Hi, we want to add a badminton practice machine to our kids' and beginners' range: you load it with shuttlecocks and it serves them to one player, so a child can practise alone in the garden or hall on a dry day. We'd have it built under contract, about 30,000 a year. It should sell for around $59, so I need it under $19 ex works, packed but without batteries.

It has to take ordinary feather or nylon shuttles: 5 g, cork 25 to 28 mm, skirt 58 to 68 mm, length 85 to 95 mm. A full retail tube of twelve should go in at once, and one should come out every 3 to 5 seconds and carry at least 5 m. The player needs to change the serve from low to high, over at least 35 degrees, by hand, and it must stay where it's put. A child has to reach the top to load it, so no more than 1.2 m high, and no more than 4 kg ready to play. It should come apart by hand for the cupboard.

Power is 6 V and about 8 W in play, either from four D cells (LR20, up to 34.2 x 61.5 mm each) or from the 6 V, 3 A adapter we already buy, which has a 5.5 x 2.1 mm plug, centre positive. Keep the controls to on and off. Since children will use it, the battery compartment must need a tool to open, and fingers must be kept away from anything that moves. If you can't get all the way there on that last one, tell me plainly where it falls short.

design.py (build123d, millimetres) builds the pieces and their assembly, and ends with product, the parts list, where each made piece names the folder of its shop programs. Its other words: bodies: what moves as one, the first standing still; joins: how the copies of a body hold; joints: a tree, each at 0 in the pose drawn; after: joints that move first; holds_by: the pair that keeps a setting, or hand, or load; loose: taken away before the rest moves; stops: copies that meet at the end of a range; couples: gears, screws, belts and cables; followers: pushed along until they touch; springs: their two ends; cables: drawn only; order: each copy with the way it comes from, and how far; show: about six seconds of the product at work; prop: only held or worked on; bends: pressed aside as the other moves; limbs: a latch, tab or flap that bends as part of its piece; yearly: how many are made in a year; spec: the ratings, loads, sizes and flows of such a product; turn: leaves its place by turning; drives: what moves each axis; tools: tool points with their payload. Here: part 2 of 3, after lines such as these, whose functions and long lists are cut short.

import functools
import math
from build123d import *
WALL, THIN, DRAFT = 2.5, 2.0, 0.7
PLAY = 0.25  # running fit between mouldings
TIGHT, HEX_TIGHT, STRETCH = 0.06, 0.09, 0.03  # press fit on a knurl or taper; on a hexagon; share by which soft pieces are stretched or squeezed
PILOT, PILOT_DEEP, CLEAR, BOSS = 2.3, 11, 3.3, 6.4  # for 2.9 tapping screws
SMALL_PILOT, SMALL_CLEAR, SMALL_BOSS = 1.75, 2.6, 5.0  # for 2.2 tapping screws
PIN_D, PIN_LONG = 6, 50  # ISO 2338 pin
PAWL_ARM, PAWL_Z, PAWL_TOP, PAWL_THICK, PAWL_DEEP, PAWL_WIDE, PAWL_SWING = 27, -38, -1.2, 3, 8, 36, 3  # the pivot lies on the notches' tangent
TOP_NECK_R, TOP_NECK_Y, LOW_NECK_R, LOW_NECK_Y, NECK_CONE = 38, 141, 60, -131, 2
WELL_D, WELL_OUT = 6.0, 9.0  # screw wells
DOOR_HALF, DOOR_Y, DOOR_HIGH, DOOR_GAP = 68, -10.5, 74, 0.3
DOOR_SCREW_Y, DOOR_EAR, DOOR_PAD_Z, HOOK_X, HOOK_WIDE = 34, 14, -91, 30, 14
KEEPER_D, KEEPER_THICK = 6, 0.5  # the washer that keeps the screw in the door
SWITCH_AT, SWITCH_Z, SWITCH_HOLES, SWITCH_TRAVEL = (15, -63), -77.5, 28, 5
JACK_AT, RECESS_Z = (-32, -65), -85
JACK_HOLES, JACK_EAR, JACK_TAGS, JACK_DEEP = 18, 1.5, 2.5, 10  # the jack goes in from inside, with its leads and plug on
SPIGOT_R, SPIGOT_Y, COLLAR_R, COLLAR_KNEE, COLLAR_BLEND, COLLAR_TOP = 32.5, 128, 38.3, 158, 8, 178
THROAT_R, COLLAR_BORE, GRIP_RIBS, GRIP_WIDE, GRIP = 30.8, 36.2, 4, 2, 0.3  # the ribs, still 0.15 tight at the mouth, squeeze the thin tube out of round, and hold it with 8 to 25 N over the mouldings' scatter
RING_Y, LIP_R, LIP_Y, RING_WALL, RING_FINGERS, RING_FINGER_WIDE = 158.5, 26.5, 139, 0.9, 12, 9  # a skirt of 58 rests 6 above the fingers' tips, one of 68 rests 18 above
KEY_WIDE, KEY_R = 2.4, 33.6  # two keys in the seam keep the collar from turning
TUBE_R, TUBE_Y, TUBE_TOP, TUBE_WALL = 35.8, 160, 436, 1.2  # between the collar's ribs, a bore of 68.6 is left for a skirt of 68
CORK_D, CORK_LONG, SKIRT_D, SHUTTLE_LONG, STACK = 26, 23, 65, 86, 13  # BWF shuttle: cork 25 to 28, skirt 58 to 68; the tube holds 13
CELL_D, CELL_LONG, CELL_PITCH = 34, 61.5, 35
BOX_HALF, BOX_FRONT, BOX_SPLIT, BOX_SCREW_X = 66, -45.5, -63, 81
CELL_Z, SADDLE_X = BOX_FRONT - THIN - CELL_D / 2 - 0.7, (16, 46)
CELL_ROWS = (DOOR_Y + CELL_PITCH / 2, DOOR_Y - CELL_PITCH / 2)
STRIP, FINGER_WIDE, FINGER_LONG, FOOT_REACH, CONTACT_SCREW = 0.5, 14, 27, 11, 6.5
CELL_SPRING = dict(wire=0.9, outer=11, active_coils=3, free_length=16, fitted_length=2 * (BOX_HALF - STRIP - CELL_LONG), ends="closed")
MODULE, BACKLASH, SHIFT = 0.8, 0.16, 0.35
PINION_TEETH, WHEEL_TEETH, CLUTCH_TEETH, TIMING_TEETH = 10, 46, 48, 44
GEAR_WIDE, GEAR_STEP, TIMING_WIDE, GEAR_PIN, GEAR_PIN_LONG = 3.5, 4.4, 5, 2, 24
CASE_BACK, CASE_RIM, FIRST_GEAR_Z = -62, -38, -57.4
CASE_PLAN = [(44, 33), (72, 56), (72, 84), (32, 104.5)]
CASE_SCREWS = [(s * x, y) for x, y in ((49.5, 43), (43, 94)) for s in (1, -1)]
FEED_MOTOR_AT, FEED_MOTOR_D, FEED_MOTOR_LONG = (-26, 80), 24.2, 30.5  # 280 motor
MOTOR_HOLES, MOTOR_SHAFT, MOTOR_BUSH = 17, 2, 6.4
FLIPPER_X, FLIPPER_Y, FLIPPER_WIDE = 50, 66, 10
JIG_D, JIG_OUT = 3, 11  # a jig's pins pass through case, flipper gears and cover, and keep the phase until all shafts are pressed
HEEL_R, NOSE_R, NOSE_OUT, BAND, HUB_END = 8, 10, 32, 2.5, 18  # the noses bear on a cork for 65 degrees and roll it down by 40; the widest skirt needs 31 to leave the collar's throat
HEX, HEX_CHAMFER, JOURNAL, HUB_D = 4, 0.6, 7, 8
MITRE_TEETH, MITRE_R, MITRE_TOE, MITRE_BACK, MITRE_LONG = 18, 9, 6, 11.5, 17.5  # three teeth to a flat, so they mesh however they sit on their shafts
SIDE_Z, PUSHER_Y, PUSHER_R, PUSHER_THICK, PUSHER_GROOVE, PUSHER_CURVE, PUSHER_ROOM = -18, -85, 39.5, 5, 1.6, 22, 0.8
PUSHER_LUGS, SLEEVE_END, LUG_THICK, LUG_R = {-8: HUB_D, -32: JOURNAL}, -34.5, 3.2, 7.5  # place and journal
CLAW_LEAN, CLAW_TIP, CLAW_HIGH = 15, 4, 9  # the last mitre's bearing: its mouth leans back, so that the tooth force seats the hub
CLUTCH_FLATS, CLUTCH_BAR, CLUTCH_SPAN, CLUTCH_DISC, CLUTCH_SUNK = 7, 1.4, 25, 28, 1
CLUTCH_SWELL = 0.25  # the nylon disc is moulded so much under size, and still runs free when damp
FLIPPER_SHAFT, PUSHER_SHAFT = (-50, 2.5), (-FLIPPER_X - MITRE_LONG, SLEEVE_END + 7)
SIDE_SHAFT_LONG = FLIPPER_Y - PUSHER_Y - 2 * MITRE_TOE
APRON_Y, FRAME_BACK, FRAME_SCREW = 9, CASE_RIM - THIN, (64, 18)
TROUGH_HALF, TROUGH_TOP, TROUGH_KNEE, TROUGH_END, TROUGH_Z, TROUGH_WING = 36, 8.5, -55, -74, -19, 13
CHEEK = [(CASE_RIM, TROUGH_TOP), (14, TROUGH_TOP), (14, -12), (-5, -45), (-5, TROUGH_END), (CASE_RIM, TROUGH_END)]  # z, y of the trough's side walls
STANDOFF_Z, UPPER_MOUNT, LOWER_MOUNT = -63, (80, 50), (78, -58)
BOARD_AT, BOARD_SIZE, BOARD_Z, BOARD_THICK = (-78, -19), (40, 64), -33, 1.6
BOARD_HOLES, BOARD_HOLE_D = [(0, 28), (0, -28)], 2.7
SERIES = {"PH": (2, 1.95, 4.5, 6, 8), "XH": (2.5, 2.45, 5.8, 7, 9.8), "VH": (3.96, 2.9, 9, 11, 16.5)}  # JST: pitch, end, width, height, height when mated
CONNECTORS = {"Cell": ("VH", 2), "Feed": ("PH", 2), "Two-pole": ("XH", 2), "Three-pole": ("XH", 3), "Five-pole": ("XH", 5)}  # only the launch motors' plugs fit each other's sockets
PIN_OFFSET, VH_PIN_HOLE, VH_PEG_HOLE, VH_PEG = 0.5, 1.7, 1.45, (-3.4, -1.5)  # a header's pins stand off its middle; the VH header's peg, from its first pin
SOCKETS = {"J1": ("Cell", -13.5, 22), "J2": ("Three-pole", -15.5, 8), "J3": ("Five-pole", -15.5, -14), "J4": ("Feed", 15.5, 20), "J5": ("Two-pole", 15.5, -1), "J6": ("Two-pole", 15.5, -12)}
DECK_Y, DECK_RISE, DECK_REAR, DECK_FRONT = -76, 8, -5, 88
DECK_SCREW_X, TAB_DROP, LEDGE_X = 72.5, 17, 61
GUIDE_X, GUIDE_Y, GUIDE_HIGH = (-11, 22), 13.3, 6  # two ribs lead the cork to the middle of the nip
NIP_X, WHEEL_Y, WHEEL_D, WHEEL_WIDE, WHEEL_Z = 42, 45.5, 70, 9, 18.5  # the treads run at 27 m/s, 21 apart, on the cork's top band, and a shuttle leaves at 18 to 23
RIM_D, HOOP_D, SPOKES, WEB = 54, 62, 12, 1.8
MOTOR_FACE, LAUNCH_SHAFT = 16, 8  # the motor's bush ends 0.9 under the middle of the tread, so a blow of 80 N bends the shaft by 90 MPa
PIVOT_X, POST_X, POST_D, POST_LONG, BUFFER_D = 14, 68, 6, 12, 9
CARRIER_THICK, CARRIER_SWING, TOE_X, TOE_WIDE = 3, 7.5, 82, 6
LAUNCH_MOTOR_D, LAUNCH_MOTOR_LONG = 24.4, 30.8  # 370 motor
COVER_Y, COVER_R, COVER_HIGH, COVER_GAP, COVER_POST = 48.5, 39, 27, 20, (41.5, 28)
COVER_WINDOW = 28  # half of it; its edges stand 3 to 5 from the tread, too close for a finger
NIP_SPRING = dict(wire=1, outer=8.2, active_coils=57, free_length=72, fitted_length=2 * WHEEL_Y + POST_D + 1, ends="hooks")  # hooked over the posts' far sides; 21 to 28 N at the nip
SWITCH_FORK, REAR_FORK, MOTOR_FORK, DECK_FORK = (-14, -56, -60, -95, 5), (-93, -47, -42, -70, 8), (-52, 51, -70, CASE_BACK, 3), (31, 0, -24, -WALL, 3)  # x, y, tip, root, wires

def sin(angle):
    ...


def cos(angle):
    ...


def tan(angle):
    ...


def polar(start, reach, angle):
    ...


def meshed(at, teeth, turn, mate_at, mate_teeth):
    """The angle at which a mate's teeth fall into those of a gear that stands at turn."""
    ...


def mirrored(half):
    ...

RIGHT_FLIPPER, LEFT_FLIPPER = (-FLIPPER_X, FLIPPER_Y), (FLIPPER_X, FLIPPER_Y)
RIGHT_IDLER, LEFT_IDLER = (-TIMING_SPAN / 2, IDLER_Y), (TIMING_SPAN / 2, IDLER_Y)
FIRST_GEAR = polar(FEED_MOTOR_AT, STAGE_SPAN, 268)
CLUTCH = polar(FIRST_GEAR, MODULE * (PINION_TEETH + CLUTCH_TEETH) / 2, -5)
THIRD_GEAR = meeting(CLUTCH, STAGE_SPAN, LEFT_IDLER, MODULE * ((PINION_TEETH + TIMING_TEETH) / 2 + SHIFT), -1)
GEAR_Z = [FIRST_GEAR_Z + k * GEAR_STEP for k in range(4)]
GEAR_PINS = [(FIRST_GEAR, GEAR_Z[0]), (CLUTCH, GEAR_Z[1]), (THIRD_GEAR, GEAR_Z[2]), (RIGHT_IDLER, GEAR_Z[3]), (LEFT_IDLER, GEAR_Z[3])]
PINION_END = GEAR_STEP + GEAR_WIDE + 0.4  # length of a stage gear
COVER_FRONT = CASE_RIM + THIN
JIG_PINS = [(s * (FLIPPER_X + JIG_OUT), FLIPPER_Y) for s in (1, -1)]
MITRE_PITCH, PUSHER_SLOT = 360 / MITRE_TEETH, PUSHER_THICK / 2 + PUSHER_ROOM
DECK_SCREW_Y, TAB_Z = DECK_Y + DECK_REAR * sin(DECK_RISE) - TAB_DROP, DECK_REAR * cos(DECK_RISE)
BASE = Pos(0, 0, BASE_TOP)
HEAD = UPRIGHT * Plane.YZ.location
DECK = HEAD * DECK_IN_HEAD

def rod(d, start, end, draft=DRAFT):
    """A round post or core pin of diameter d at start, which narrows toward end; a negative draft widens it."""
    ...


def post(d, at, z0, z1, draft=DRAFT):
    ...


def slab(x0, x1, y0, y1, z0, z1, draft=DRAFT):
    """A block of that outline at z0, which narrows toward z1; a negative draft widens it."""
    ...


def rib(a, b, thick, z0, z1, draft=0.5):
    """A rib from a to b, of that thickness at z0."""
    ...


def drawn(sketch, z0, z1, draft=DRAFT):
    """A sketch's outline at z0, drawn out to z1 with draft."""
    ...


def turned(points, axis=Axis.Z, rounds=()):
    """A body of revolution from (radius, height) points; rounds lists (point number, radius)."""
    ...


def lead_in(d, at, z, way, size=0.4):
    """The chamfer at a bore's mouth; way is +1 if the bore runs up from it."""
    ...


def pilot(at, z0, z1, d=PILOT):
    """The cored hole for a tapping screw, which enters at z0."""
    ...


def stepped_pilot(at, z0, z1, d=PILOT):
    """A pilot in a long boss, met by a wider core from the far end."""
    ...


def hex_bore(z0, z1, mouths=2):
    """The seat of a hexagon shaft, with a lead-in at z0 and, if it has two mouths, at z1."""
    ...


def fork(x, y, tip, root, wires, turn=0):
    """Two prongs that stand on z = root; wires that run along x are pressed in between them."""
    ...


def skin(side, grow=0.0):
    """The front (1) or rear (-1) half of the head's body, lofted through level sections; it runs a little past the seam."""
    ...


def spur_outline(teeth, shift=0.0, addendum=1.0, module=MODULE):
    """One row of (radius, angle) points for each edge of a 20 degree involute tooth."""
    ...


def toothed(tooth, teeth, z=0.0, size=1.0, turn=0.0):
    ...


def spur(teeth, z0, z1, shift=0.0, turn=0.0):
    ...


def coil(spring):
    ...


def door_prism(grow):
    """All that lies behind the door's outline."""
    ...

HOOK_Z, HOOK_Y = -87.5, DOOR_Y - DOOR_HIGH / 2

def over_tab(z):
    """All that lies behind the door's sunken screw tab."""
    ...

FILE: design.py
def make_door():
    with BuildPart() as room:
        add(skin(-1, -WALL))
        add([rib((s * 36, DOOR_Y - 30), (s * 36, DOOR_Y + 30), 1.6, -96, CELL_Z - CELL_D / 2 - 0.2) for s in (1, -1)], mode=Mode.SUBTRACT)
        add([slab(s * HOOK_X - HOOK_WIDE / 2, s * HOOK_X + HOOK_WIDE / 2, HOOK_Y - 1, HOOK_Y + 2.8, -96, HOOK_Z + 1) for s in (1, -1)], mode=Mode.SUBTRACT)
        add(slab(-DOOR_EAR / 2 - 1, DOOR_EAR / 2 + 1, DOOR_Y + DOOR_HIGH / 2 - WALL, DOOR_SCREW_Y + 20, -96, DOOR_PAD_Z + THIN), mode=Mode.SUBTRACT)
    with BuildPart() as door:
        add(skin(-1))
        add(room.part, mode=Mode.SUBTRACT)
        add(door_prism(0), mode=Mode.INTERSECT)
        add([slab(s * HOOK_X - HOOK_WIDE / 2, s * HOOK_X + HOOK_WIDE / 2, HOOK_Y - 3.5, HOOK_Y + 2.8, HOOK_Z, HOOK_Z + 1.8, 0) for s in (1, -1)])
        add([over_tab(DOOR_PAD_Z), post(CLEAR, (0, DOOR_SCREW_Y), -95, -85, 0)], mode=Mode.SUBTRACT)
    return door.part


# ---------------------------------------------------------------- feed tube
SPIGOT_END_R = SPIGOT_R - (TOP_NECK_Y - SPIGOT_Y) * tan(0.5)


def grip_ribs(grow, z0, z1):
    """The collar's ribs, or with some play their notches in the finger ring."""
    return [Rot(0, 0, (k + 0.5) * 360 / GRIP_RIBS) * slab(TUBE_R - GRIP - grow, COLLAR_BORE + 0.8, -GRIP_WIDE / 2 - grow, GRIP_WIDE / 2 + grow, z0, z1, 0.5) for k in range(GRIP_RIBS)]


def make_collar():
    ledge, top = RING_Y - SPIGOT_Y, COLLAR_TOP - SPIGOT_Y
    outside = [(SPIGOT_END_R, SPIGOT_Y), (SPIGOT_R, TOP_NECK_Y), (COLLAR_R - 0.3, COLLAR_KNEE), (COLLAR_R, COLLAR_TOP)]
    inside = [(COLLAR_BORE + 0.2, COLLAR_TOP), (COLLAR_BORE, RING_Y), (COLLAR_BORE - 0.7, RING_Y), (THROAT_R + 0.15, TOP_NECK_Y + 1), (THROAT_R, SPIGOT_Y)]
    with BuildPart() as collar:
        with BuildSketch(Plane.XZ):
            Polygon(*[(r, y - SPIGOT_Y) for r, y in outside + inside], align=None)
            fillet(vertices().sort_by_distance((COLLAR_R, COLLAR_KNEE - SPIGOT_Y))[0], COLLAR_BLEND)
        revolve()
        add(grip_ribs(0, ledge, top))
        add(post(2 * COLLAR_BORE + 1, (0, 0), top, top - 4, 25), mode=Mode.SUBTRACT)
        add([slab(-KEY_WIDE / 2, KEY_WIDE / 2, s * (SPIGOT_R - 0.3), s * KEY_R, TOP_NECK_Y + 4 - SPIGOT_Y, TOP_NECK_Y - WALL - SPIGOT_Y) for s in (1, -1)])
    return collar.part


def ring_bore():
    """The funnel inside the finger ring."""
    return [(LIP_R, LIP_Y - RING_Y), (TUBE_R - TUBE_WALL, 0), (TUBE_R - TUBE_WALL, TUBE_Y - RING_Y)]


def make_finger_ring():
    """Springy fingers under the tube, on which the lowest skirt hangs. They open as it is drawn through, and shut again before the next one arrives."""
    (tip, root, mouth), rim = ring_bore(), COLLAR_BORE + TIGHT / 2
    with BuildPart() as ring:
        with BuildSketch(Plane.XZ):
            Polygon(tip, (tip[0] + RING_WALL, tip[1]), (root[0] + RING_WALL - 0.05, 0), (rim, 0), (rim, mouth[1]), mouth, root, align=None)
        revolve()
        fingers = [Rot(0, 0, 360 * k / RING_FINGERS) * slab(LIP_R - 3, rim + 1, -RING_FINGER_WIDE / 2, RING_FINGER_WIDE / 2, -1.5, tip[1] - 1, 1) for k in range(RING_FINGERS)]
        add(post(2 * rim, (0, 0), -1.5, tip[1] - 1, 0) - fingers, mode=Mode.SUBTRACT)
        add(grip_ribs(0.08, 0, mouth[1]), mode=Mode.SUBTRACT)
    return ring.part


def make_throat_ring():
    """Solvent-glued over the collar's spigot, so that the neck lies between the two."""
    high, grip = TOP_NECK_Y - WALL - 0.3 - SPIGOT_Y, SPIGOT_END_R + 0.05
    with BuildPart() as ring:
        with BuildSketch(Plane.XZ):
            Polygon((THROAT_R + 0.2, -THIN), (grip + THIN, -THIN), (grip + THIN + 0.3, high), (grip + 0.6, high), (grip + 0.09, high - 0.6), (grip, 0), (THROAT_R + 0.3, 0), align=None)
        revolve()
    return ring.part


def make_feed_tube():
    with BuildPart() as tube:
        with BuildSketch():
            Circle(TUBE_R)
            Circle(TUBE_R - TUBE_WALL, mode=Mode.SUBTRACT)
        extrude(amount=TUBE_TOP - TUBE_Y)
    return tube.part


def make_shuttle():
    """Cork and sixteen feathers."""
    cork, root, skirt = CORK_D / 2, CORK_D / 2 - 1, SKIRT_D / 2
    with BuildPart() as shuttle:
        add(turned([(0, 0), (cork, 0), (cork, CORK_LONG), (0, CORK_LONG)], rounds=[(1, cork - 0.5)]))
        add(turned([(root - 0.7, CORK_LONG), (root, CORK_LONG), (skirt, SHUTTLE_LONG), (skirt - 0.7, SHUTTLE_LONG)]))
        gaps = [[(-0.9, CORK_LONG + 1), (0.9, CORK_LONG + 1), (2.2, 46), (0, 54), (-2.2, 46)], [(0, 74), (3.6, SHUTTLE_LONG + 1), (-3.6, SHUTTLE_LONG + 1)]]
        cuts = [Solid.extrude(Face(Wire.make_polygon([(9, y, z) for y, z in gap])), (30, 0, 0)) for gap in gaps]
        add([Rot(0, 0, 22.5 * k) * (cut & slab(9 + 8 * n, 40, -9, 9, 0, 99, 0)) for k in range(16) for n, cut in enumerate(cuts)], mode=Mode.SUBTRACT)
    return shuttle.part


# ---------------------------------------------------------------- cell box
CONTACT_SCREWS = [(s * (BOX_HALF + CONTACT_SCREW), y) for s in (1, -1) for y in CELL_ROWS]


def make_cell_box():
    """Black tub behind the chamber, for four D cells; its rim follows the shell and is the door's ledge."""
    low, high, floor = DOOR_Y - CELL_PITCH, DOOR_Y + CELL_PITCH, BOX_FRONT - THIN
    screw_at, pad, slot = (0, DOOR_SCREW_Y), DOOR_PAD_Z + THIN, CELL_SPRING["free_length"] + 2  # a contact passes its slot with its spring free
    with BuildPart() as box:
        for z in (BOX_FRONT, -96):
            add(slab(-BOX_HALF - 2.4, BOX_HALF + 2.4, low - 2.4, high + 2.4, BOX_SPLIT, z, 0.5))
        add(slab(-BOX_HALF, BOX_HALF, low, high, floor, -100, -0.5), mode=Mode.SUBTRACT)
        beds = [rod(CELL_D + 0.4, (-BOX_HALF, y, CELL_Z), (BOX_HALF, y, CELL_Z), 0) for y in CELL_ROWS]
        add([rib((s * x, low - 1), (s * x, high + 1), 1.6, floor + 0.5, CELL_Z + 4) - beds for x in SADDLE_X for s in (1, -1)])
        add(skin(-1, -WALL - 0.15), mode=Mode.INTERSECT)
        add([slab(s * HOOK_X - HOOK_WIDE / 2 - 0.6, s * HOOK_X + HOOK_WIDE / 2 + 0.6, low - 4, low + 2, HOOK_Z + 3, -100, -1) for s in (1, -1)], mode=Mode.SUBTRACT)
        add([slab(s * (BOX_HALF + 1), s * (BOX_SCREW_X + 5), DOOR_Y - 7, DOOR_Y + 7, BOX_SPLIT, BOX_SPLIT - WALL, 0) for s in (1, -1)])
        for x, y in CONTACT_SCREWS:
            s = math.copysign(1, x)
            add([post(BOSS, (x, y), BOX_SPLIT, BOX_FRONT, 0.5), rib((s * (BOX_HALF + 1), y), (x, y), 2, BOX_SPLIT, BOX_FRONT)])
            add(pilot((x, y), BOX_FRONT, BOX_SPLIT), mode=Mode.SUBTRACT)
            add([slab(s * (BOX_HALF - slot), s * (BOX_HALF + k), y - FINGER_WIDE / 2 - 0.3, y + FINGER_WIDE / 2 + 0.3, z, BOX_FRONT, 0) for k, z in ((0, floor), (0.6, BOX_FRONT - 1))], mode=Mode.SUBTRACT)
        add(slab(-DOOR_EAR / 2 - 1.5, DOOR_EAR / 2 + 1.5, high - 2, high + 4, pad + 0.3, -100, -1), mode=Mode.SUBTRACT)
        add([post(KEEPER_D + 2.2, screw_at, pad, BOX_SPLIT, -0.5), rib((0, high + 1), screw_at, 2, BOX_SPLIT, pad + 1)])
        add([*stepped_pilot(screw_at, pad, BOX_SPLIT), post(KEEPER_D + 0.2, screw_at, pad, pad + KEEPER_THICK, 0)], mode=Mode.SUBTRACT)
        add([post(CLEAR, (s * BOX_SCREW_X, DOOR_Y), BOX_SPLIT, BOX_SPLIT - WALL, 0) for s in (1, -1)], mode=Mode.SUBTRACT)
    return box.part


def contact(rows):
    """A foot on z = 0 with a finger bent down at x = 0 for each row of cells."""
    with BuildPart() as plate:
        for y in rows:
            with BuildSketch(Plane.XZ.offset(-y)):
                Polygon((-STRIP, -FINGER_LONG), (0, -FINGER_LONG), (0, 0), (2, 0), (2, STRIP), (-STRIP, STRIP), align=None)
                fillet(vertices().sort_by_distance((0, 0))[0], STRIP)
                fillet(vertices().sort_by_distance((-STRIP, STRIP))[0], 2 * STRIP)
            extrude(amount=FINGER_WIDE / 2, both=True)
        with BuildSketch():
            with Locations(((FOOT_REACH + 2) / 2, 0)):
                Rectangle(FOOT_REACH - 2, max(rows) - min(rows) + FINGER_WIDE)
            fillet(vertices().group_by(Axis.X)[-1], 2)
            with Locations(*[(CONTACT_SCREW, y) for y in rows]):
                Circle(CLEAR / 2, mode=Mode.SUBTRACT)
        extrude(amount=STRIP)
    return plate.part


END_ROWS, BRIDGE_ROWS = [0], [-CELL_PITCH / 2, CELL_PITCH / 2]


def make_end_contact():
    return contact(END_ROWS)


def make_bridge_contact():
    return contact(BRIDGE_ROWS)


def make_cell_spring():
    return coil(CELL_SPRING)


# ---------------------------------------------------------------- feed drive
def case_outline(inset):
    with BuildSketch() as outline:
        Polygon(*mirrored(CASE_PLAN), align=None)
        fillet(vertices(), 14)
        if inset:
            offset(amount=-inset)
    return outline.sketch


def motor_screws(at):
    return [(at[0], at[1] + s * MOTOR_HOLES / 2) for s in (1, -1)]


def make_gearcase():
    floor = CASE_BACK + THIN
    with BuildPart() as case:
        add(drawn(case_outline(0), CASE_RIM, CASE_BACK))
        fillet(case.edges().group_by(Axis.Z)[0], 2.8)
        room = drawn(case_outline(THIN), CASE_RIM, floor)
        add(room.fillet(0.8, room.edges().group_by(Axis.Z)[0]), mode=Mode.SUBTRACT)
        add([post(4.2, at, z - 0.2, floor, -0.5) for at, z in GEAR_PINS])
        add([post(GEAR_PIN - 0.025, at, z, floor - 0.8, 0) for at, z in GEAR_PINS], mode=Mode.SUBTRACT)
        add([post(2.6, polar(CLUTCH, CLUTCH_DISC / 2 + 2, a), GEAR_Z[1] - 0.2, floor, -0.5) for a in (0, 100, 260)])  # the clutch wheel lies on these
        add([fork(*MOTOR_FORK), *(post(BOSS - 0.2, at, CASE_RIM, floor, -0.5) for at in CASE_SCREWS)])
        add([hole for at in CASE_SCREWS for hole in stepped_pilot(at, CASE_RIM, CASE_BACK)], mode=Mode.SUBTRACT)
        holes = [(JOURNAL + PLAY, RIGHT_FLIPPER), (JOURNAL + PLAY, LEFT_FLIPPER), (MOTOR_BUSH + 0.1, FEED_MOTOR_AT), *((2.8, at) for at in motor_screws(FEED_MOTOR_AT)), *((JIG_D, at) for at in JIG_PINS)]
        add([post(d, at, CASE_BACK, floor, 0) for d, at in holes], mode=Mode.SUBTRACT)
        add([lead_in(JOURNAL + PLAY, at, floor, -1, 0.3) for at in (RIGHT_FLIPPER, LEFT_FLIPPER)], mode=Mode.SUBTRACT)
    return case.part


def standoff(at, z):
    """A hollow foot from z back to its boss in the shell, and the room for its screw."""
    return post(WELL_OUT + 0.8, at, STANDOFF_Z, z, -DRAFT), [post(WELL_D + 0.4, at, STANDOFF_Z + THIN, z + 3, -DRAFT), post(CLEAR, at, STANDOFF_Z, z, 0)]


def lug(root, journal=HUB_D):
    """A bearing lug that stands forward from z = root to the side shaft's plane; its bore runs along x."""
    with BuildPart() as ear:
        with BuildSketch(Plane.YZ):
            with BuildLine():
                Polyline(polar((0, SIDE_Z), LUG_R, 175), (-LUG_R - 1.8, root), (LUG_R + 1.8, root), polar((0, SIDE_Z), LUG_R, 5))
                ThreePointArc(polar((0, SIDE_Z), LUG_R, 5), (0, SIDE_Z + LUG_R), polar((0, SIDE_Z), LUG_R, 175))
            make_face()
        extrude(amount=LUG_THICK, both=True)
        half = LUG_THICK / 2 + (SIDE_Z - root) * tan(0.5)
        add(slab(-half, half, -20, 20, root, 0, 0.5), mode=Mode.INTERSECT)
        add(rod(journal + PLAY, (-5, 0, SIDE_Z), (5, 0, SIDE_Z), 0), mode=Mode.SUBTRACT)
    return ear.part


SIDE_LUG_IN = MITRE_BACK + 0.25 + LUG_THICK / 2  # from a mitre's apex to the middle of its lug


def make_gearcase_cover():
    """The pale wall behind the stack."""
    mounts = [(s * UPPER_MOUNT[0], UPPER_MOUNT[1]) for s in (1, -1)]
    joints = [(s * FRAME_SCREW[0], FRAME_SCREW[1]) for s in (1, -1)]
    with BuildPart() as cover:
        with BuildSketch(Plane.XY.offset(CASE_RIM)):
            Polygon(*mirrored([(72, APRON_Y), (88, 44), (88, 57), *CASE_PLAN[2:]]), align=None)
            fillet(vertices(), 7)
        extrude(amount=THIN)
        add([post(4.2, at, CASE_RIM, z + (TIMING_WIDE if z == GEAR_Z[3] else PINION_END) + 0.2, 0.5) for at, z in GEAR_PINS])
        add([post(8, at, COVER_FRONT, COVER_FRONT + 0.8, 70) for at, z in GEAR_PINS])  # low cones, on which no feather catches
        add([post(GEAR_PIN + 0.05, at, CASE_BACK + 1.4 + GEAR_PIN_LONG, CASE_BACK, -0.5) for at, z in GEAR_PINS], mode=Mode.SUBTRACT)
        add([post(BOSS, at, COVER_FRONT, COVER_FRONT + 7) for at in joints])
        add([pilot(at, CASE_RIM, COVER_FRONT + 7) for at in joints], mode=Mode.SUBTRACT)
        for at in mounts:
            foot, room = standoff(at, CASE_RIM)
            add(foot)
            add(room, mode=Mode.SUBTRACT)
        add(Pos(-FLIPPER_X, FLIPPER_Y - SIDE_LUG_IN) * Rot(0, 0, 90) * lug(COVER_FRONT))
        add([post(d, at, CASE_RIM, COVER_FRONT, 0) for d, at in [(JOURNAL + PLAY, RIGHT_FLIPPER), (JOURNAL + PLAY, LEFT_FLIPPER), *((CLEAR, at) for at in CASE_SCREWS), *((JIG_D, at) for at in JIG_PINS)]], mode=Mode.SUBTRACT)
        add([lead_in(JOURNAL + PLAY, at, CASE_RIM, 1, 0.3) for at in (RIGHT_FLIPPER, LEFT_FLIPPER)], mode=Mode.SUBTRACT)
    return cover.part


BOARD_SCREWS = [(BOARD_AT[0] + x, BOARD_AT[1] + y) for x, y in BOARD_HOLES]


def trough(inset):
    """The V trough, which runs out flat under the gearcase's cover, or with an inset the room behind it."""
    wide, levels = TROUGH_HALF + 1, ((TROUGH_TOP, CASE_RIM + 1, 0), (TROUGH_KNEE, TROUGH_Z, TROUGH_WING), (TROUGH_END, TROUGH_Z, TROUGH_WING))
    sections = [Wire.make_polygon([(x, y, z - inset) for x, z in ((-wide, -45), (wide, -45), (wide, root + wing), (0, root), (-wide, root + wing))]) for y, root, wing in levels]
    half = TROUGH_HALF if inset else wide - 0.1
    return Solid.make_loft(sections, ruled=True) & slab(-half, half, TROUGH_END + inset + 0.1, TROUGH_TOP - inset - 0.1, FRAME_BACK if inset else CASE_RIM, 0, 0.5)


def pusher_way():
    return slab(-PUSHER_SLOT - 0.2, PUSHER_SLOT + 0.2, -110, PUSHER_Y + PUSHER_R + 1, FRAME_BACK, 0, 0.5)


def across_claw(outline, grow):
    """An outline round the pusher's axis, as thick as a lug, at the last mitre's hub."""
    half = LUG_THICK / 2 + grow + (SIDE_Z - FRAME_BACK) * tan(0.5)
    prism = Solid.extrude(Pos(-LUG_THICK, 0, SIDE_Z) * outline.faces()[0], (2 * LUG_THICK, 0, 0))
    return Pos(-FLIPPER_X - SIDE_LUG_IN, PUSHER_Y) * (prism & slab(-half, half, -CLAW_TIP - grow, SIDE_LUG_IN + THIN, FRAME_BACK, 0, 0.5))


def claw():
    """It reaches over the last mitre's hub, on the side to which the teeth push it."""
    with BuildSketch(Plane.YZ) as outline:
        with Locations((-CLAW_TIP, CASE_RIM - SIDE_Z)):
            Rectangle(CLAW_TIP + SIDE_LUG_IN + THIN, SIDE_Z + CLAW_HIGH - CASE_RIM, align=Align.MIN)
        fillet(vertices().group_by(Axis.Y)[-1], CLAW_TIP)
    return across_claw(outline.sketch, 0)


def claw_room():
    """The bearing under the claw, and the window in the wall through which it is cored."""
    seat = (HUB_D + PLAY) / 2
    side, lip = polar((0, 0), seat, 1), polar((0, 0), seat, 90 + CLAW_LEAN)
    foot, mouth = polar(side, SIDE_Z - FRAME_BACK + 1, -89), polar(lip, CLAW_TIP, 180 + CLAW_LEAN)
    with BuildSketch(Plane.YZ) as outline:
        with BuildLine():
            Polyline(side, foot, (mouth[0], foot[1]), mouth, lip)
            ThreePointArc(lip, polar((0, 0), seat, 45), side)
        make_face()
    return across_claw(outline.sketch, 0.2)


def make_cradle_frame():
    """The black wall of the chamber, with the bearings of the pusher. A shuttle slides down its one smooth trough and stands in the V, between two cheeks."""
    bottom, pad, seat = DECK_SCREW_Y - 5.5, PUSHER_SHAFT[0] - 0.1, (HUB_D + PLAY) / 2
    with BuildSketch(Plane.ZY) as cheek:
        Polygon(*CHEEK, align=None)
    with BuildPart() as frame:
        with BuildSketch(Plane.XY.offset(FRAME_BACK)):
            Polygon(*mirrored([(76, bottom), (86, -66), (86, 8), (72, 26)]), align=None)
            fillet(vertices(), 2)
        extrude(amount=THIN)
        add(trough(0))
        for s in (1, -1):
            add(Solid.extrude(cheek.sketch.faces()[0], (s * 50, 0, 0)) & slab(s * (TROUGH_HALF - 0.4), s * (TROUGH_HALF + 2.4), TROUGH_END + 0.1, TROUGH_TOP - 0.1, CASE_RIM, 20, 0.5))
            foot, room = standoff((s * LOWER_MOUNT[0], LOWER_MOUNT[1]), FRAME_BACK)
            add(foot)
            add(room, mode=Mode.SUBTRACT)
            at = (s * DECK_SCREW_X, DECK_SCREW_Y)
            add(post(BOSS, at, TAB_Z, CASE_RIM, -DRAFT))
            add([*stepped_pilot(at, TAB_Z, FRAME_BACK), post(CLEAR, (s * FRAME_SCREW[0], FRAME_SCREW[1]), FRAME_BACK, CASE_RIM, 0)], mode=Mode.SUBTRACT)
        add([trough(2.2), pusher_way()], mode=Mode.SUBTRACT)
        add([Pos(x, PUSHER_Y) * lug(CASE_RIM, journal) for x, journal in PUSHER_LUGS.items()])
        add(Pos(-FLIPPER_X, PUSHER_Y + SIDE_LUG_IN) * Rot(0, 0, 90) * lug(CASE_RIM))
        # The last mitre lies in a corner of two ribs, against a pad that takes its thrust and backs it while the shaft is pressed in.
        add([slab(pad - 2.2, pad, PUSHER_Y - 4.5, PUSHER_Y + seat + 2.4, CASE_RIM, SIDE_Z + 4, 0.5), rib((pad - 1, PUSHER_Y), (pad - 8, PUSHER_Y), 1.8, CASE_RIM, SIDE_Z + 2)])
        add([rib((pad - 1, y), (pad + 4, y), 2, CASE_RIM, z) for y, z in ((PUSHER_Y + 1, SIDE_Z - seat), (PUSHER_Y + seat + 0.9, SIDE_Z + 2))])
        # A claw carries its tooth force, and a web ties claw, side lug and cheek together, so that the mitres stay in mesh until the clutch slips.
        add([claw(), rib((-FLIPPER_X - SIDE_LUG_IN, PUSHER_Y + SIDE_LUG_IN), (-TROUGH_HALF - 1, PUSHER_Y + SIDE_LUG_IN), 1.8, CASE_RIM, SIDE_Z - seat - 1)])
        add(claw_room(), mode=Mode.SUBTRACT)
        add([post(SMALL_BOSS, at, BOARD_Z, CASE_RIM, -1) for at in BOARD_SCREWS])
        add([post(SMALL_PILOT, at, BOARD_Z, FRAME_BACK, 0) for at in BOARD_SCREWS], mode=Mode.SUBTRACT)
    return frame.part


def make_motor_pinion():
    long = GEAR_WIDE + 1
    with BuildPart() as pinion:
        add(spur(PINION_TEETH, 0, long, SHIFT))
        add([post(MOTOR_SHAFT - TIGHT, (0, 0), 0, long, 0), lead_in(MOTOR_SHAFT, (0, 0), 0, 1, 0.3)], mode=Mode.SUBTRACT)
    return pinion.part


def dish(teeth, hub, z0, z1):
    """The recess that thins a wheel to a web between hub and rim."""
    rim = MODULE * (teeth / 2 - 1.6) - 1.8
    return post(2 * rim, (0, 0), z0, z1, 3) - post(hub, (0, 0), z0, z1, -3)


def make_stage_gear():
    with BuildPart() as gear:
        add([spur(WHEEL_TEETH, 0, GEAR_WIDE, -SHIFT), spur(PINION_TEETH, GEAR_WIDE, PINION_END, SHIFT)])
        add(dish(WHEEL_TEETH, 5.5, 0, 1.6), mode=Mode.SUBTRACT)
        add([post(GEAR_PIN + 0.2, (0, 0), 0, PINION_END, 0), lead_in(GEAR_PIN + 0.2, (0, 0), 0, 1, 0.3)], mode=Mode.SUBTRACT)
    return gear.part


def make_clutch_wheel():
    """It runs on the pinion's disc. Two spring bars lie on the flats of the pinion's hub, and in a jam give 0.5 each, at 30 mN m."""
    with BuildPart() as wheel:
        add(spur(CLUTCH_TEETH, 0, GEAR_WIDE, -SHIFT))
        with BuildSketch():
            RectangleRounded(CLUTCH_SPAN, CLUTCH_FLATS, 0.8)
            with Locations(*[(0, s * (CLUTCH_FLATS / 2 + CLUTCH_BAR + 0.8)) for s in (1, -1)]):
                SlotOverall(CLUTCH_SPAN, 1.6)
        extrude(amount=GEAR_WIDE, mode=Mode.SUBTRACT)
        add(post(CLUTCH_DISC + 0.2, (0, 0), GEAR_WIDE, GEAR_WIDE - CLUTCH_SUNK, 0), mode=Mode.SUBTRACT)
    return wheel.part

def make_clutch_pinion():
    with BuildPart() as pinion:
        with BuildSketch():
            Circle(HUB_D / 2)
            Rectangle(9, CLUTCH_FLATS, mode=Mode.INTERSECT)
        extrude(amount=GEAR_WIDE - CLUTCH_SUNK)
        add([post(CLUTCH_DISC - CLUTCH_SWELL, (0, 0), GEAR_WIDE - CLUTCH_SUNK, GEAR_WIDE, 0), spur(PINION_TEETH, GEAR_WIDE, PINION_END, SHIFT)])
        add([post(GEAR_PIN + 0.2, (0, 0), 0, PINION_END, 0), lead_in(GEAR_PIN + 0.2, (0, 0), 0, 1, 0.3)], mode=Mode.SUBTRACT)
    return pinion.part


def make_idler():
    with BuildPart() as gear:
        add(spur(TIMING_TEETH, 0, TIMING_WIDE))
        add([dish(TIMING_TEETH, 5.5, 0, 1.5), dish(TIMING_TEETH, 5.5, TIMING_WIDE, TIMING_WIDE - 1.5)], mode=Mode.SUBTRACT)
        add([post(GEAR_PIN + 0.2, (0, 0), 0, TIMING_WIDE, 0), lead_in(GEAR_PIN + 0.2, (0, 0), 0, 1, 0.3)], mode=Mode.SUBTRACT)
    return gear.part


QUARTER_TOOTH = 90 / TIMING_TEETH  # by this the teeth are turned from the hexagon, so that the two flippers mirror each other


def make_flipper_gear():
    """Its front journal backs the first mitre while the shaft is pressed in; either of its two holes takes the jig's pin."""
    back, floor, rim, front = (z - GEAR_Z[3] for z in (CASE_BACK, CASE_BACK + THIN + 0.2, CASE_RIM - 0.2, SIDE_Z - MITRE_LONG))
    grip, hub = FLIPPER_SHAFT[0] - GEAR_Z[3], JOURNAL + 2
    with BuildPart() as gear:
        add(spur(TIMING_TEETH, 0, TIMING_WIDE, turn=QUARTER_TOOTH))
        add([dish(TIMING_TEETH, hub, 0, 1.5), dish(TIMING_TEETH, hub, TIMING_WIDE, TIMING_WIDE - 1.5)], mode=Mode.SUBTRACT)
        add([post(hub, (0, 0), 0, floor, 0.5), post(hub, (0, 0), TIMING_WIDE, rim, 0), post(JOURNAL, (0, 0), back, front, 0)])
        add([*hex_bore(front, grip, 1), post(HEX + 0.6, (0, 0), grip, back, -0.6), *(post(JIG_D, (0, s * JIG_OUT), 0, TIMING_WIDE, 0) for s in (1, -1))], mode=Mode.SUBTRACT)
    return gear.part


def make_mitre_gear():
    """Module 1 straight bevel, 45 degrees, with its apex at the origin; its hub is its journal."""
    spread = math.sqrt(2)  # the tooth is that of a spur gear on the back cone
    back_teeth = MITRE_TEETH * spread

    def onto_heel(r, a):
        rise = r - back_teeth / 2
        return MITRE_R * (MITRE_R + rise / spread) / (MITRE_R - rise / spread), a * spread

    tooth = [[onto_heel(*p) for p in edge] for edge in spur_outline(back_teeth, addendum=0.9, module=1)]
    heel, toe = toothed(tooth, MITRE_TEETH, -MITRE_R), toothed(tooth, MITRE_TEETH, -MITRE_TOE, MITRE_TOE / MITRE_R)
    with BuildPart() as gear:
        add([Solid.make_loft([heel.outer_wire(), toe.outer_wire()], ruled=True), Solid.extrude(heel, (0, 0, -1.2))])
        add([post(HUB_D + 2.5, (0, 0), -MITRE_R, -MITRE_BACK, 0), post(HUB_D, (0, 0), -MITRE_BACK, -MITRE_LONG, 0)])
        chamfer(gear.edges().group_by(Axis.Z)[0], 0.4)
        add(hex_bore(-MITRE_LONG, -MITRE_TOE), mode=Mode.SUBTRACT)
    return gear.part


def hex_shaft(long):
    corner = HEX / 2 / cos(30)
    with BuildPart() as shaft:
        with BuildSketch():
            RegularPolygon(HEX / 2, 6, major_radius=False)
        extrude(amount=long)
        end = [(0, 0), (corner - HEX_CHAMFER, 0), (corner + HEX_CHAMFER, 2 * HEX_CHAMFER)]
        add(turned([*end, *((r, long - z) for r, z in reversed(end))]), mode=Mode.INTERSECT)
    return shaft.part


def make_flipper_shaft():
    return hex_shaft(FLIPPER_SHAFT[1] - FLIPPER_SHAFT[0])


def make_side_shaft():
    return hex_shaft(SIDE_SHAFT_LONG)


def make_pusher_shaft():
    return hex_shaft(PUSHER_SHAFT[1] - PUSHER_SHAFT[0])


def lobe(inset):
    """A flipper's outline, with its nose along +x."""
    heel, nose, turn = HEEL_R - inset, NOSE_R - inset, 90 + math.degrees(math.asin((NOSE_R - HEEL_R) / NOSE_OUT))
    with BuildSketch() as outline:
        with BuildLine():
            back, front = [polar((0, 0), heel, s * turn) for s in (1, -1)], [polar((NOSE_OUT, 0), nose, s * turn) for s in (1, -1)]
            ThreePointArc(back[0], (-heel, 0), back[1])
            ThreePointArc(front[0], (NOSE_OUT + nose, 0), front[1])
            for ends in zip(back, front):
                Line(*ends)
        make_face()
    return outline.sketch


def make_flipper_hub():
    """The flipper's stiff core, which leaves the nose hollow; its blind bore seats on the shaft's end."""
    half = FLIPPER_WIDE / 2
    with BuildSketch() as window:
        add(lobe(BAND + THIN))
        with Locations((5, 0)):
            Rectangle(HUB_END - THIN - 5, 30, align=(Align.MIN, Align.CENTER), mode=Mode.INTERSECT)
        fillet(vertices(), 1)
    with BuildPart() as hub:
        add([drawn(lobe(BAND), 0, s * half, 1) & slab(-20, HUB_END, -20, 20, 0, s * half, 1) for s in (1, -1)])
        add([drawn(window.sketch, s * half, 0, 1) for s in (1, -1)], mode=Mode.SUBTRACT)
        add(hex_bore(-half, FLIPPER_SHAFT[1], 1), mode=Mode.SUBTRACT)
    return hub.part


def make_flipper():
    """A soft band, moulded round the hub. Its hollow nose gives 5 at 9 N, pinches the lowest cork and draws it down."""
    half = FLIPPER_WIDE / 2
    with BuildPart() as flipper:
        add([drawn(lobe(0), 0, s * half, 1) for s in (1, -1)])
        add([drawn(lobe(BAND), 0, s * half, 1) & slab(-20, HUB_END, -20, 20, 0, s * half, 1) for s in (1, -1)], mode=Mode.SUBTRACT)
        add([drawn(lobe(BAND - half * tan(1)), s * half, 0, 1) & slab(HUB_END, 60, -20, 20, 0, s * half, -1) for s in (1, -1)], mode=Mode.SUBTRACT)
    return flipper.part


def make_pusher():
    """A swept-back finger, with its tip along +x, on a sleeve that is its two journals. Its flank meets the cork at the ball, below the feathers, and slides it into the nip."""
    half, (near, far), collar = PUSHER_THICK / 2, PUSHER_LUGS, HUB_D / 2 + 1.3
    shoulder = near + LUG_THICK / 2 + PLAY
    sleeve = [(collar, 0), (collar - 0.1, shoulder), (HUB_D / 2, shoulder), (HUB_D / 2 - 0.04, near - THIN), (JOURNAL / 2, far + THIN), (JOURNAL / 2 - 0.04, SLEEVE_END + 0.4), (JOURNAL / 2 - 0.4, SLEEVE_END)]
    with BuildPart() as pusher:
        with BuildSketch():
            with BuildLine(mode=Mode.PRIVATE) as spine:
                RadiusArc((0, 0), (PUSHER_R - half, 0), PUSHER_CURVE)
            SlotArc(spine.edge(), PUSHER_THICK)
        extrude(amount=half, both=True)
        with BuildSketch(Plane.XY.offset(half), Plane.XY.offset(-THIN / 2)):
            SlotArc(spine.edge(), PUSHER_GROOVE)
        extrude(amount=THIN / 2 - half, mode=Mode.SUBTRACT)
        add(turned([(0, half), (collar, half), *sleeve, (0, SLEEVE_END)]))
        add([Rot(0, 0, -MITRE_PITCH / 2) * cut for cut in hex_bore(SLEEVE_END, PUSHER_SHAFT[1], 1)], mode=Mode.SUBTRACT)
        add(post(HEX - 1, (0, 0), PUSHER_SHAFT[1], half, -1.5), mode=Mode.SUBTRACT)
    return pusher.part


# ---------------------------------------------------------------- launcher
COVER_SCREWS = [(NIP_X + x * COVER_POST[0], s * COVER_POST[1]) for x in (1, -1) for s in (1, -1)]
PIVOT_LONG = 10


def make_deck():
    """The pale floor of the chamber."""
    edge = COVER_Y + COVER_R + 0.5
    with BuildPart() as deck:
        with BuildSketch():
            with Locations((DECK_REAR, 0)):
                Rectangle(NIP_X - DECK_REAR, 2 * edge, align=(Align.MIN, Align.CENTER))
                Rectangle(NIP_X + COVER_R + 0.5 - DECK_REAR, 2 * COVER_Y, align=(Align.MIN, Align.CENTER))
            with Locations((NIP_X, COVER_Y), (NIP_X, -COVER_Y)):
                Circle(COVER_R + 0.5)
            with Locations((DECK_FRONT - 10, 0)):
                RectangleRounded(20, 2 * COVER_POST[1] + 12, 4)
            with Locations((GUIDE_X[0], 0)):  # the tongue under the waiting cork, and the pusher's slot
                Rectangle(NIP_X, 2 * GUIDE_Y + 3, align=(Align.MIN, Align.CENTER))
                SlotOverall(2 * (GUIDE_X[1] - GUIDE_X[0]), 2 * PUSHER_SLOT, mode=Mode.SUBTRACT)
            for s in (1, -1):  # rooms for the motors, and slots that stop the carriers
                with Locations((NIP_X, s * (WHEEL_Y + 2))):
                    Circle(LAUNCH_MOTOR_D / 2 + 3, mode=Mode.SUBTRACT)
                with Locations(Pos(PIVOT_X, s * WHEEL_Y)):
                    SlotArc(Edge.make_circle(POST_X - PIVOT_X, start_angle=min(s * 0.2, s * (CARRIER_SWING - 0.2)), end_angle=max(s * 0.2, s * (CARRIER_SWING - 0.2))), BUFFER_D + 0.4, mode=Mode.SUBTRACT)
        extrude(amount=-WALL)
        for s in (1, -1):  # pivot bushes, ribs and forked tabs
            add([post(POST_D + 4.2, (PIVOT_X, s * WHEEL_Y), -WALL, -PIVOT_LONG), rib((DECK_REAR + 0.5, s * 78), (NIP_X + 14, s * 78), 1.8, -WALL, -9), rib((4, s * 20), (58, s * 20), 1.8, -WALL, -8)])
            add([post(POST_D + PLAY, (PIVOT_X, s * WHEEL_Y), 0, -PIVOT_LONG, 0.5), lead_in(POST_D + PLAY, (PIVOT_X, s * WHEEL_Y), 0, -1)], mode=Mode.SUBTRACT)
            hang = Pos(DECK_REAR, s * DECK_SCREW_X, 0) * Rot(0, DECK_RISE, 0)
            add(hang * (slab(0, WALL, -8, 8, -0.5, -TAB_DROP - 4, 0) & slab(-5, 9, -8, 8, 0, -30) - slab(-5, 9, -CLEAR / 2, CLEAR / 2, -TAB_DROP + CLEAR / 2, -30, -DRAFT)))
        add([fork(*DECK_FORK, 90), *(rib((GUIDE_X[0] + 0.5, s * GUIDE_Y), (GUIDE_X[1], s * GUIDE_Y), 1.8, 0, GUIDE_HIGH) for s in (1, -1))])
        add([post(CLEAR, at, 0, -WALL, 0) for at in COVER_SCREWS], mode=Mode.SUBTRACT)
    return deck.part


def toe_way():
    """Where a carrier's toe runs under a wheel cover's wall."""
    half = TOE_WIDE / 2 + 0.8
    return slab(-45, 45, WHEEL_Y - half, WHEEL_Y + (TOE_X - PIVOT_X) * sin(CARRIER_SWING) + half, 0, CARRIER_THICK + PLAY)


def tread_window():
    """Where the tyre stands out of its cover."""
    return slab(-COVER_WINDOW - 0.3, COVER_WINDOW + 0.3, COVER_GAP - 0.5, COVER_GAP + 6, 0, COVER_HIGH - THIN)


def make_wheel_cover():
    """One of the two pale blocks beside the cork; its walls close in on the tread at both ends of the window."""
    with BuildSketch() as plan:
        with Locations((0, COVER_Y)):
            Circle(COVER_R)
            Rectangle(2 * COVER_R, COVER_Y, align=(Align.CENTER, Align.MAX))
        split(bisect_by=Plane.XZ.offset(-COVER_GAP), keep=Keep.BOTTOM)
        fillet(vertices().group_by(Axis.Y)[0], 3)
    with BuildSketch() as inside:
        offset(plan.sketch, amount=-THIN, kind=Kind.INTERSECTION)
    posts = [(s * COVER_POST[0], COVER_POST[1]) for s in (1, -1)]
    with BuildPart() as cover:
        add(drawn(plan.sketch, 0, COVER_HIGH))
        fillet(cover.edges().group_by(Axis.Z)[-1], 1.6)
        add([post(BOSS, at, 0, 11) for at in posts])
        add([drawn(inside.sketch, 0, COVER_HIGH - THIN), tread_window()], mode=Mode.SUBTRACT)
        add([pilot(at, 0, 9) for at in posts], mode=Mode.SUBTRACT)
        add(toe_way(), mode=Mode.SUBTRACT)
    return cover.part


def make_carrier():
    """Swings a launch motor about the origin, against the nip spring; its turret holds the motor up inside the wheel, and the wheel cover keeps its toe down."""
    motor, arm, toe, bore = (NIP_X - PIVOT_X, 0), (POST_X - PIVOT_X, 0), TOE_X - PIVOT_X, LAUNCH_MOTOR_D + 0.8
    with BuildPart() as carrier:
        with BuildSketch():
            side = [(-5.5, 4), (motor[0], 22), (arm[0] + 4, 5.5), (toe - 7, TOE_WIDE / 2), (toe, TOE_WIDE / 2)]
            Polygon(*[(x, -y) for x, y in side], *reversed(side), align=None)
            fillet(vertices(), 2)
        extrude(amount=CARRIER_THICK)
        add([post(bore + 2 * THIN, motor, CARRIER_THICK, MOTOR_FACE + WEB), post(POST_D, (0, 0), 0, -PIVOT_LONG - 0.2, 0.5), post(POST_D, arm, 0, -POST_LONG, 0.5)])
        holes = [(MOTOR_BUSH + 0.1, motor), *((CLEAR, at) for at in motor_screws(motor))]
        add([post(bore, motor, 0, MOTOR_FACE), *(post(d, at, MOTOR_FACE, MOTOR_FACE + WEB, 0) for d, at in holes)], mode=Mode.SUBTRACT)
        add([pilot(at, -POST_LONG, CARRIER_THICK) for at in ((0, 0), arm)], mode=Mode.SUBTRACT)
    return carrier.part


def make_wheel():
    """A bell over the carrier's turret, with a spoked hoop round it that locks the tyre on."""
    half, rim, hoop = WHEEL_WIDE / 2, RIM_D / 2, HOOP_D / 2
    foot, top, web = MOTOR_FACE + WEB + 0.4 - WHEEL_Z, MOTOR_FACE + LAUNCH_SHAFT - WHEEL_Z, half - WEB
    inside = [(0, foot), (3, foot), (3.2, web), (rim - WEB - 0.1, web), (rim - WEB + 0.1, -half)]
    outside = [(rim - 0.1, -half), (rim, -WEB / 2), (hoop, -WEB / 2), (hoop, WEB / 2), (rim, WEB / 2), (rim - 0.1, half), (3.2, half), (3.1, top), (0, top)]
    with BuildPart() as wheel:
        with BuildSketch(Plane.XZ):
            Polygon(*inside, *outside, align=None)
        revolve()
        with BuildSketch():
            with PolarLocations(17, 5):
                Circle(5)
            with PolarLocations(0, SPOKES):
                SlotArc(Edge.make_circle(rim + 1.4, start_angle=0, end_angle=360 / SPOKES - 10), 2.2)
        extrude(amount=top, both=True, mode=Mode.SUBTRACT)
        add([post(MOTOR_SHAFT - TIGHT, (0, 0), foot, top, 0), lead_in(MOTOR_SHAFT, (0, 0), foot, 1, 0.3)], mode=Mode.SUBTRACT)
    return wheel.part


def make_tyre():
    """A thick ring of 45 Shore A, in a grade that bonds to nylon; it runs through the wheel's windows, and takes up most of the cork's blow."""
    half, inner = WHEEL_WIDE / 2, RIM_D / 2 - 0.5
    with BuildPart() as tyre:
        add(turned([(inner, -half), (WHEEL_D / 2, -half), (WHEEL_D / 2 - 0.1, half), (inner, half)], rounds=[(2, 1)]))
        add(make_wheel(), mode=Mode.SUBTRACT)
    return tyre.part


def make_nip_spring():
    """The stretched coils, and a hook round each post."""
    wire, long = NIP_SPRING["wire"], NIP_SPRING["fitted_length"]
    hook = (NIP_SPRING["outer"] - wire) / 2
    with BuildPart() as spring:
        add(Pos(0, 0, 2 * hook - wire) * coil({**NIP_SPRING, "fitted_length": long - 4 * hook + 2 * wire}))
        with Locations(*[Pos(0, 0, z) * Rot(90, 0, 0) for z in (hook, long - hook)]):
            Torus(hook, wire / 2)
        add(post(4 * hook, (0, 0), 0, long, 0), mode=Mode.INTERSECT)
    return spring.part


def header_pins(name):
    """On the board: where a header's pins stand."""
    kind, x, y = SOCKETS[name]
    series, poles = CONNECTORS[kind]
    return [(x - PIN_OFFSET, y + (k - (poles - 1) / 2) * SERIES[series][0]) for k in range(poles)]


def make_board():
    pins = header_pins("J1")
    with BuildPart() as board:
        with BuildSketch():
            RectangleRounded(*BOARD_SIZE, 2)
            for d, places in ((BOARD_HOLE_D, BOARD_HOLES), (VH_PIN_HOLE, pins), (VH_PEG_HOLE, [Vector(pins[0]) + Vector(VH_PEG)])):
                with Locations(*places):
                    Circle(d / 2, mode=Mode.SUBTRACT)
        extrude(amount=BOARD_THICK)
    return board.part


# ---------------------------------------------------------------- bought parts
def screw(d, long, head, high, point, washer=0.0):
    """A cross-recessed pan head screw; with a washer it has a captive flange of that diameter."""
    flange = [(washer / 2, 0), (washer / 2, 0.7), (head / 2, 0.7)] if washer else [(head / 2, 0)]
    with BuildPart() as part:
        add(turned([(0, -long), (point[0] / 2, -long), (d / 2, point[1] - long), (d / 2, 0), *flange, (head / 2, high / 2), (head * 0.32, high), (0, high)]))
        add([slab(-a, a, -b, b, high, high / 2, 0) for a, b in ((d / 2, d / 8), (d / 8, d / 2))], mode=Mode.SUBTRACT)
    return part.part


def make_short_screw():
    return screw(2.9, 9.5, 5.5, 2.4, (0.6, 2.3))


def make_long_screw():
    return screw(2.9, 13, 5.5, 2.4, (0.6, 2.3))


def make_flanged_screw():
    return screw(2.9, 8, 5.5, 2.4, (0.6, 2.3), washer=9)


def make_block_screw():
    return screw(2.2, 9.5, 4.2, 1.8, (0.4, 1.8))


def make_small_screw():
    return screw(2.2, 6.5, 4.2, 1.8, (0.4, 1.8))


def make_launch_motor_screw():
    return screw(3, 5, 5.6, 2.4, (2.3, 0.4))


def make_feed_motor_screw():
    return screw(2.5, 5, 5, 2.1, (1.9, 0.3))


def dowel(d, long):
    with BuildPart() as pin:
        Cylinder(d / 2, long, align=(Align.CENTER, Align.CENTER, Align.MIN))
        chamfer(pin.edges().filter_by(GeomType.CIRCLE), d / 10)
    return pin.part


def make_hinge_pin():
    return dowel(PIN_D, PIN_LONG)


def make_gear_pin():
    return dowel(GEAR_PIN, GEAR_PIN_LONG)


TAG_OUT, TAG_LONG = 8.5, 3


def motor_can(d, long, thread):
    """A brushed can motor's fixed part: face on z = 0, two solder tags at the tail."""
    with BuildPart() as can:
        add(turned([(0, 1.6), (MOTOR_BUSH / 2, 1.6), (MOTOR_BUSH / 2, 0), (d / 2, 0), (d / 2, -long), (MOTOR_BUSH / 2, -long), (MOTOR_BUSH / 2, -long - 2), (0, -long - 2)], rounds=[(3, 1), (4, 0.6)]))
        add([slab(s * TAG_OUT - 0.25, s * TAG_OUT + 0.25, -1.2, 1.2, -long, -long - TAG_LONG, 0) for s in (1, -1)])
        add([post(MOTOR_SHAFT + 0.04, (0, 0), 2, -long, 0), *(post(thread, at, 0, -4, 0) for at in motor_screws((0, 0)))], mode=Mode.SUBTRACT)
    return can.part


def make_feed_motor():
    return motor_can(FEED_MOTOR_D, FEED_MOTOR_LONG, 2.5)


def make_launch_motor():
    return motor_can(LAUNCH_MOTOR_D, LAUNCH_MOTOR_LONG, 3)


def motor_shaft(inside, out):
    with BuildPart() as shaft:
        add(post(MOTOR_SHAFT, (0, 0), 0.1 - inside, out, 0))
        chamfer(shaft.edges().group_by(Axis.Z)[-1], 0.3)
    return shaft.part


def make_feed_rotor():
    return motor_shaft(FEED_MOTOR_LONG, 8.5)


def make_launch_rotor():
    return motor_shaft(LAUNCH_MOTOR_LONG, LAUNCH_SHAFT)


def make_buffer():
    """Rubber ring on a carrier's post, which takes the knock when the nip shuts."""
    with BuildPart() as ring:
        with BuildSketch():
            Circle(BUFFER_D / 2)
            Circle(POST_D * (1 - STRETCH) / 2, mode=Mode.SUBTRACT)
        extrude(amount=-WALL)
    return ring.part


def make_door_washer():
    """Nylon retaining washer; it grips the screw's thread behind the door's tab."""
    with BuildPart() as washer:
        with BuildSketch():
            Circle(KEEPER_D / 2)
            Circle((2.9 - TIGHT) / 2, mode=Mode.SUBTRACT)
        extrude(amount=KEEPER_THICK)
    return washer.part


def make_cell():
    with BuildPart() as cell:
        add(turned([(0, 0), (CELL_D / 2, 0), (CELL_D / 2, CELL_LONG - 1.5), (4.5, CELL_LONG - 1.5), (4.5, CELL_LONG), (0, CELL_LONG)], rounds=[(1, 1), (2, 1)]))
    return cell.part


SWITCH_TAGS = [(5, 2.5), (0, 2.5), (-5, 2.5), (0, -2.5), (5, -2.5), (-5, -2.5)]  # in the order of the plug's poles; the last is free


def make_switch():
    """Two-pole changeover slide switch; its flange bears on z = 0 and its knob points to -z."""
    with BuildPart() as switch:
        add([slab(-17.5, 17.5, -5, 5, 0, 0.8, 0), slab(-10, 10, -5, 5, 0, 9, 0), *(slab(x - 0.25, x + 0.25, y - 1, y + 1, 9, 12, 0) for x, y in SWITCH_TAGS)])
        add([slab(-SWITCH_TRAVEL - 2.5, SWITCH_TRAVEL + 2.5, -3.6, 3.6, 1, 4, 0), slab(-SWITCH_TRAVEL, SWITCH_TRAVEL, -2.6, 2.6, 0, 1, 0)], mode=Mode.SUBTRACT)
        add([post(SMALL_CLEAR, (s * SWITCH_HOLES / 2, 0), 0, 1, 0) for s in (1, -1)], mode=Mode.SUBTRACT)
    return switch.part


def make_switch_knob():
    with BuildPart() as knob:
        add([slab(-SWITCH_TRAVEL / 2, SWITCH_TRAVEL / 2, -2.5, 2.5, 2, -13.5, 0), slab(-4.9, 4.9, -3.5, 3.5, 1.05, 3.95, 0)])
        fillet(knob.edges().group_by(Axis.Z)[0], 0.8)
    return knob.part


def make_jack():
    """Socket for a 5.5 x 2.1 barrel plug, with three tags; its two ears bear on z = 0 and its nose points to -z."""
    nose = RECESS_Z - SWITCH_Z - 0.5
    with BuildPart() as jack:
        with BuildSketch():
            SlotOverall(JACK_HOLES + 6, 9)
            with GridLocations(JACK_HOLES, 0, 2, 1):
                Circle(SMALL_CLEAR / 2, mode=Mode.SUBTRACT)
        extrude(amount=JACK_EAR)
        add([post(8, (0, 0), 0, nose, 0), slab(-4.5, 4.5, -4.5, 4.5, 0, JACK_DEEP - 3, 0), *(slab(k * JACK_TAGS - 0.2, k * JACK_TAGS + 0.2, -1, 1, 0, JACK_DEEP, 0) for k in (-1, 0, 1))])
        add(post(5.7, (0, 0), nose, nose + 9, 0) - post(2, (0, 0), nose + 1, nose + 9, 0), mode=Mode.SUBTRACT)
    return jack.part


def connector(kind):
    """Half width, half length, height and mated height of a JST header."""
    series, poles = CONNECTORS[kind]
    pitch, end, wide, high, mated = SERIES[series]
    return wide / 2, (poles - 1) * pitch / 2 + end, high, mated


def jst_socket(kind):
    """A shrouded header, with the keyway for its plug."""
    x, y, high, _ = connector(kind)
    with BuildPart() as socket:
        add(slab(-x, x, -y, y, 0, high, 0))
        add([slab(0.8 - x, x - 0.8, 0.8 - y, y - 0.8, 2, high, 0), slab(0, x, -0.7, 0.7, 3, high, 0)], mode=Mode.SUBTRACT)
    return socket.part


def jst_plug(kind):
    x, y, _, high = connector(kind)
    with BuildPart() as plug:
        add([slab(0.79 - x, x - 0.79, 0.79 - y, y - 0.79, 2, high, 0), slab(0, x - 0.1, -0.6, 0.6, 3.2, high, 0), slab(0.79 - x, x - 0.79, -y, y, high - 1, high, 0)])
    return plug.part


def make_cell_socket():
    return jst_socket("Cell")


def make_cell_plug():
    return jst_plug("Cell")


def make_feed_socket():
    return jst_socket("Feed")


def make_feed_plug():
    return jst_plug("Feed")


def make_two_pole_socket():
    return jst_socket("Two-pole")


def make_two_pole_plug():
    return jst_plug("Two-pole")


def make_three_pole_socket():
    return jst_socket("Three-pole")


def make_three_pole_plug():
    return jst_plug("Three-pole")


def make_five_pole_socket():
    return jst_socket("Five-pole")


def make_five_pole_plug():
    return jst_plug("Five-pole")


# ---------------------------------------------------------------- where the pieces stand
FLIP = Rot(180, 0, 0)


def facing(origin, x_dir, z_dir):
    return Plane(origin, x_dir=x_dir, z_dir=z_dir).location


def spot(frame, *point):
    return [round(v, 3) for v in (frame * Pos(*point)).position]


def way(frame, *step):
    return [round(v, 6) for v in (frame * Pos(*step)).position - frame.position]


def copies(name, last, first=1):
    return [f"{name}-{k}" for k in range(first, last + 1)]


# The drive is built in phase, on the jig's pins, with both noses and the pusher's tip straight down. The noses have just let a shuttle fall;
# the pusher reaches it 130 degrees later, and is back under the deck 50 degrees before the next one falls.
LOBE_TURN = -90
RIGHT_IDLER_TURN = meshed(RIGHT_FLIPPER, TIMING_TEETH, LOBE_TURN + QUARTER_TOOTH, RIGHT_IDLER, TIMING_TEETH)
LEFT_IDLER_TURN = meshed(RIGHT_IDLER, TIMING_TEETH, RIGHT_IDLER_TURN, LEFT_IDLER, TIMING_TEETH)
THIRD_TURN = meshed(LEFT_IDLER, TIMING_TEETH, LEFT_IDLER_TURN, THIRD_GEAR, PINION_TEETH)
CLUTCH_TURN = meshed(THIRD_GEAR, WHEEL_TEETH, THIRD_TURN, CLUTCH, PINION_TEETH)
FIRST_TURN = meshed(CLUTCH, CLUTCH_TEETH, CLUTCH_TURN, FIRST_GEAR, PINION_TEETH)
MOTOR_TURN = meshed(FIRST_GEAR, WHEEL_TEETH, FIRST_TURN, FEED_MOTOR_AT, PINION_TEETH)
SIDE_TURN = MITRE_PITCH / 2
TOP_APEX, LOW_APEX = (-FLIPPER_X, FLIPPER_Y, SIDE_Z), (-FLIPPER_X, PUSHER_Y, SIDE_Z)
SIDE_SHAFT = HEAD * facing(TOP_APEX, (0, 0, -1), (0, 1, 0)) * Rot(0, 0, SIDE_TURN)
PUSHER = HEAD * facing((0, PUSHER_Y, SIDE_Z), (0, -1, 0), (1, 0, 0))
PUSHER_HEX = PUSHER * Rot(0, 0, -MITRE_PITCH / 2)
FLIPPERS = [HEAD * Pos(*at) * Rot(0, 0, LOBE_TURN) for at in (RIGHT_FLIPPER, LEFT_FLIPPER)]
MITRES = [FLIPPERS[0] * Pos(0, 0, SIDE_Z), SIDE_SHAFT, HEAD * facing(LOW_APEX, (-1, 0, 0), (0, -1, 0)) * Rot(0, 0, 90 - SIDE_TURN), PUSHER_HEX * Pos(0, 0, -FLIPPER_X)]
SIDES = (1, -1)  # left, right
LAUNCH_MOTORS = [DECK * Pos(NIP_X, s * WHEEL_Y, MOTOR_FACE) for s in SIDES]
MOTOR_MOUNTS = [frame * Pos(*at) for frame in LAUNCH_MOTORS for at in motor_screws((0, 0))]
BOARD = HEAD * Pos(*BOARD_AT, BOARD_Z)
SOCKET_PLACES = {name: BOARD * Pos(x, y, BOARD_THICK) for name, (_, x, y) in SOCKETS.items()}
CELL_END = BOX_HALF - STRIP
ROW_FRAMES = [HEAD * facing((0, y, CELL_Z), (0, 1, 0), (-s, 0, 0)) for y, s in zip(CELL_ROWS, SIDES)]  # z toward the plus end
PAWL = BASE * Pos(-PAWL_ARM, 0, PAWL_Z)
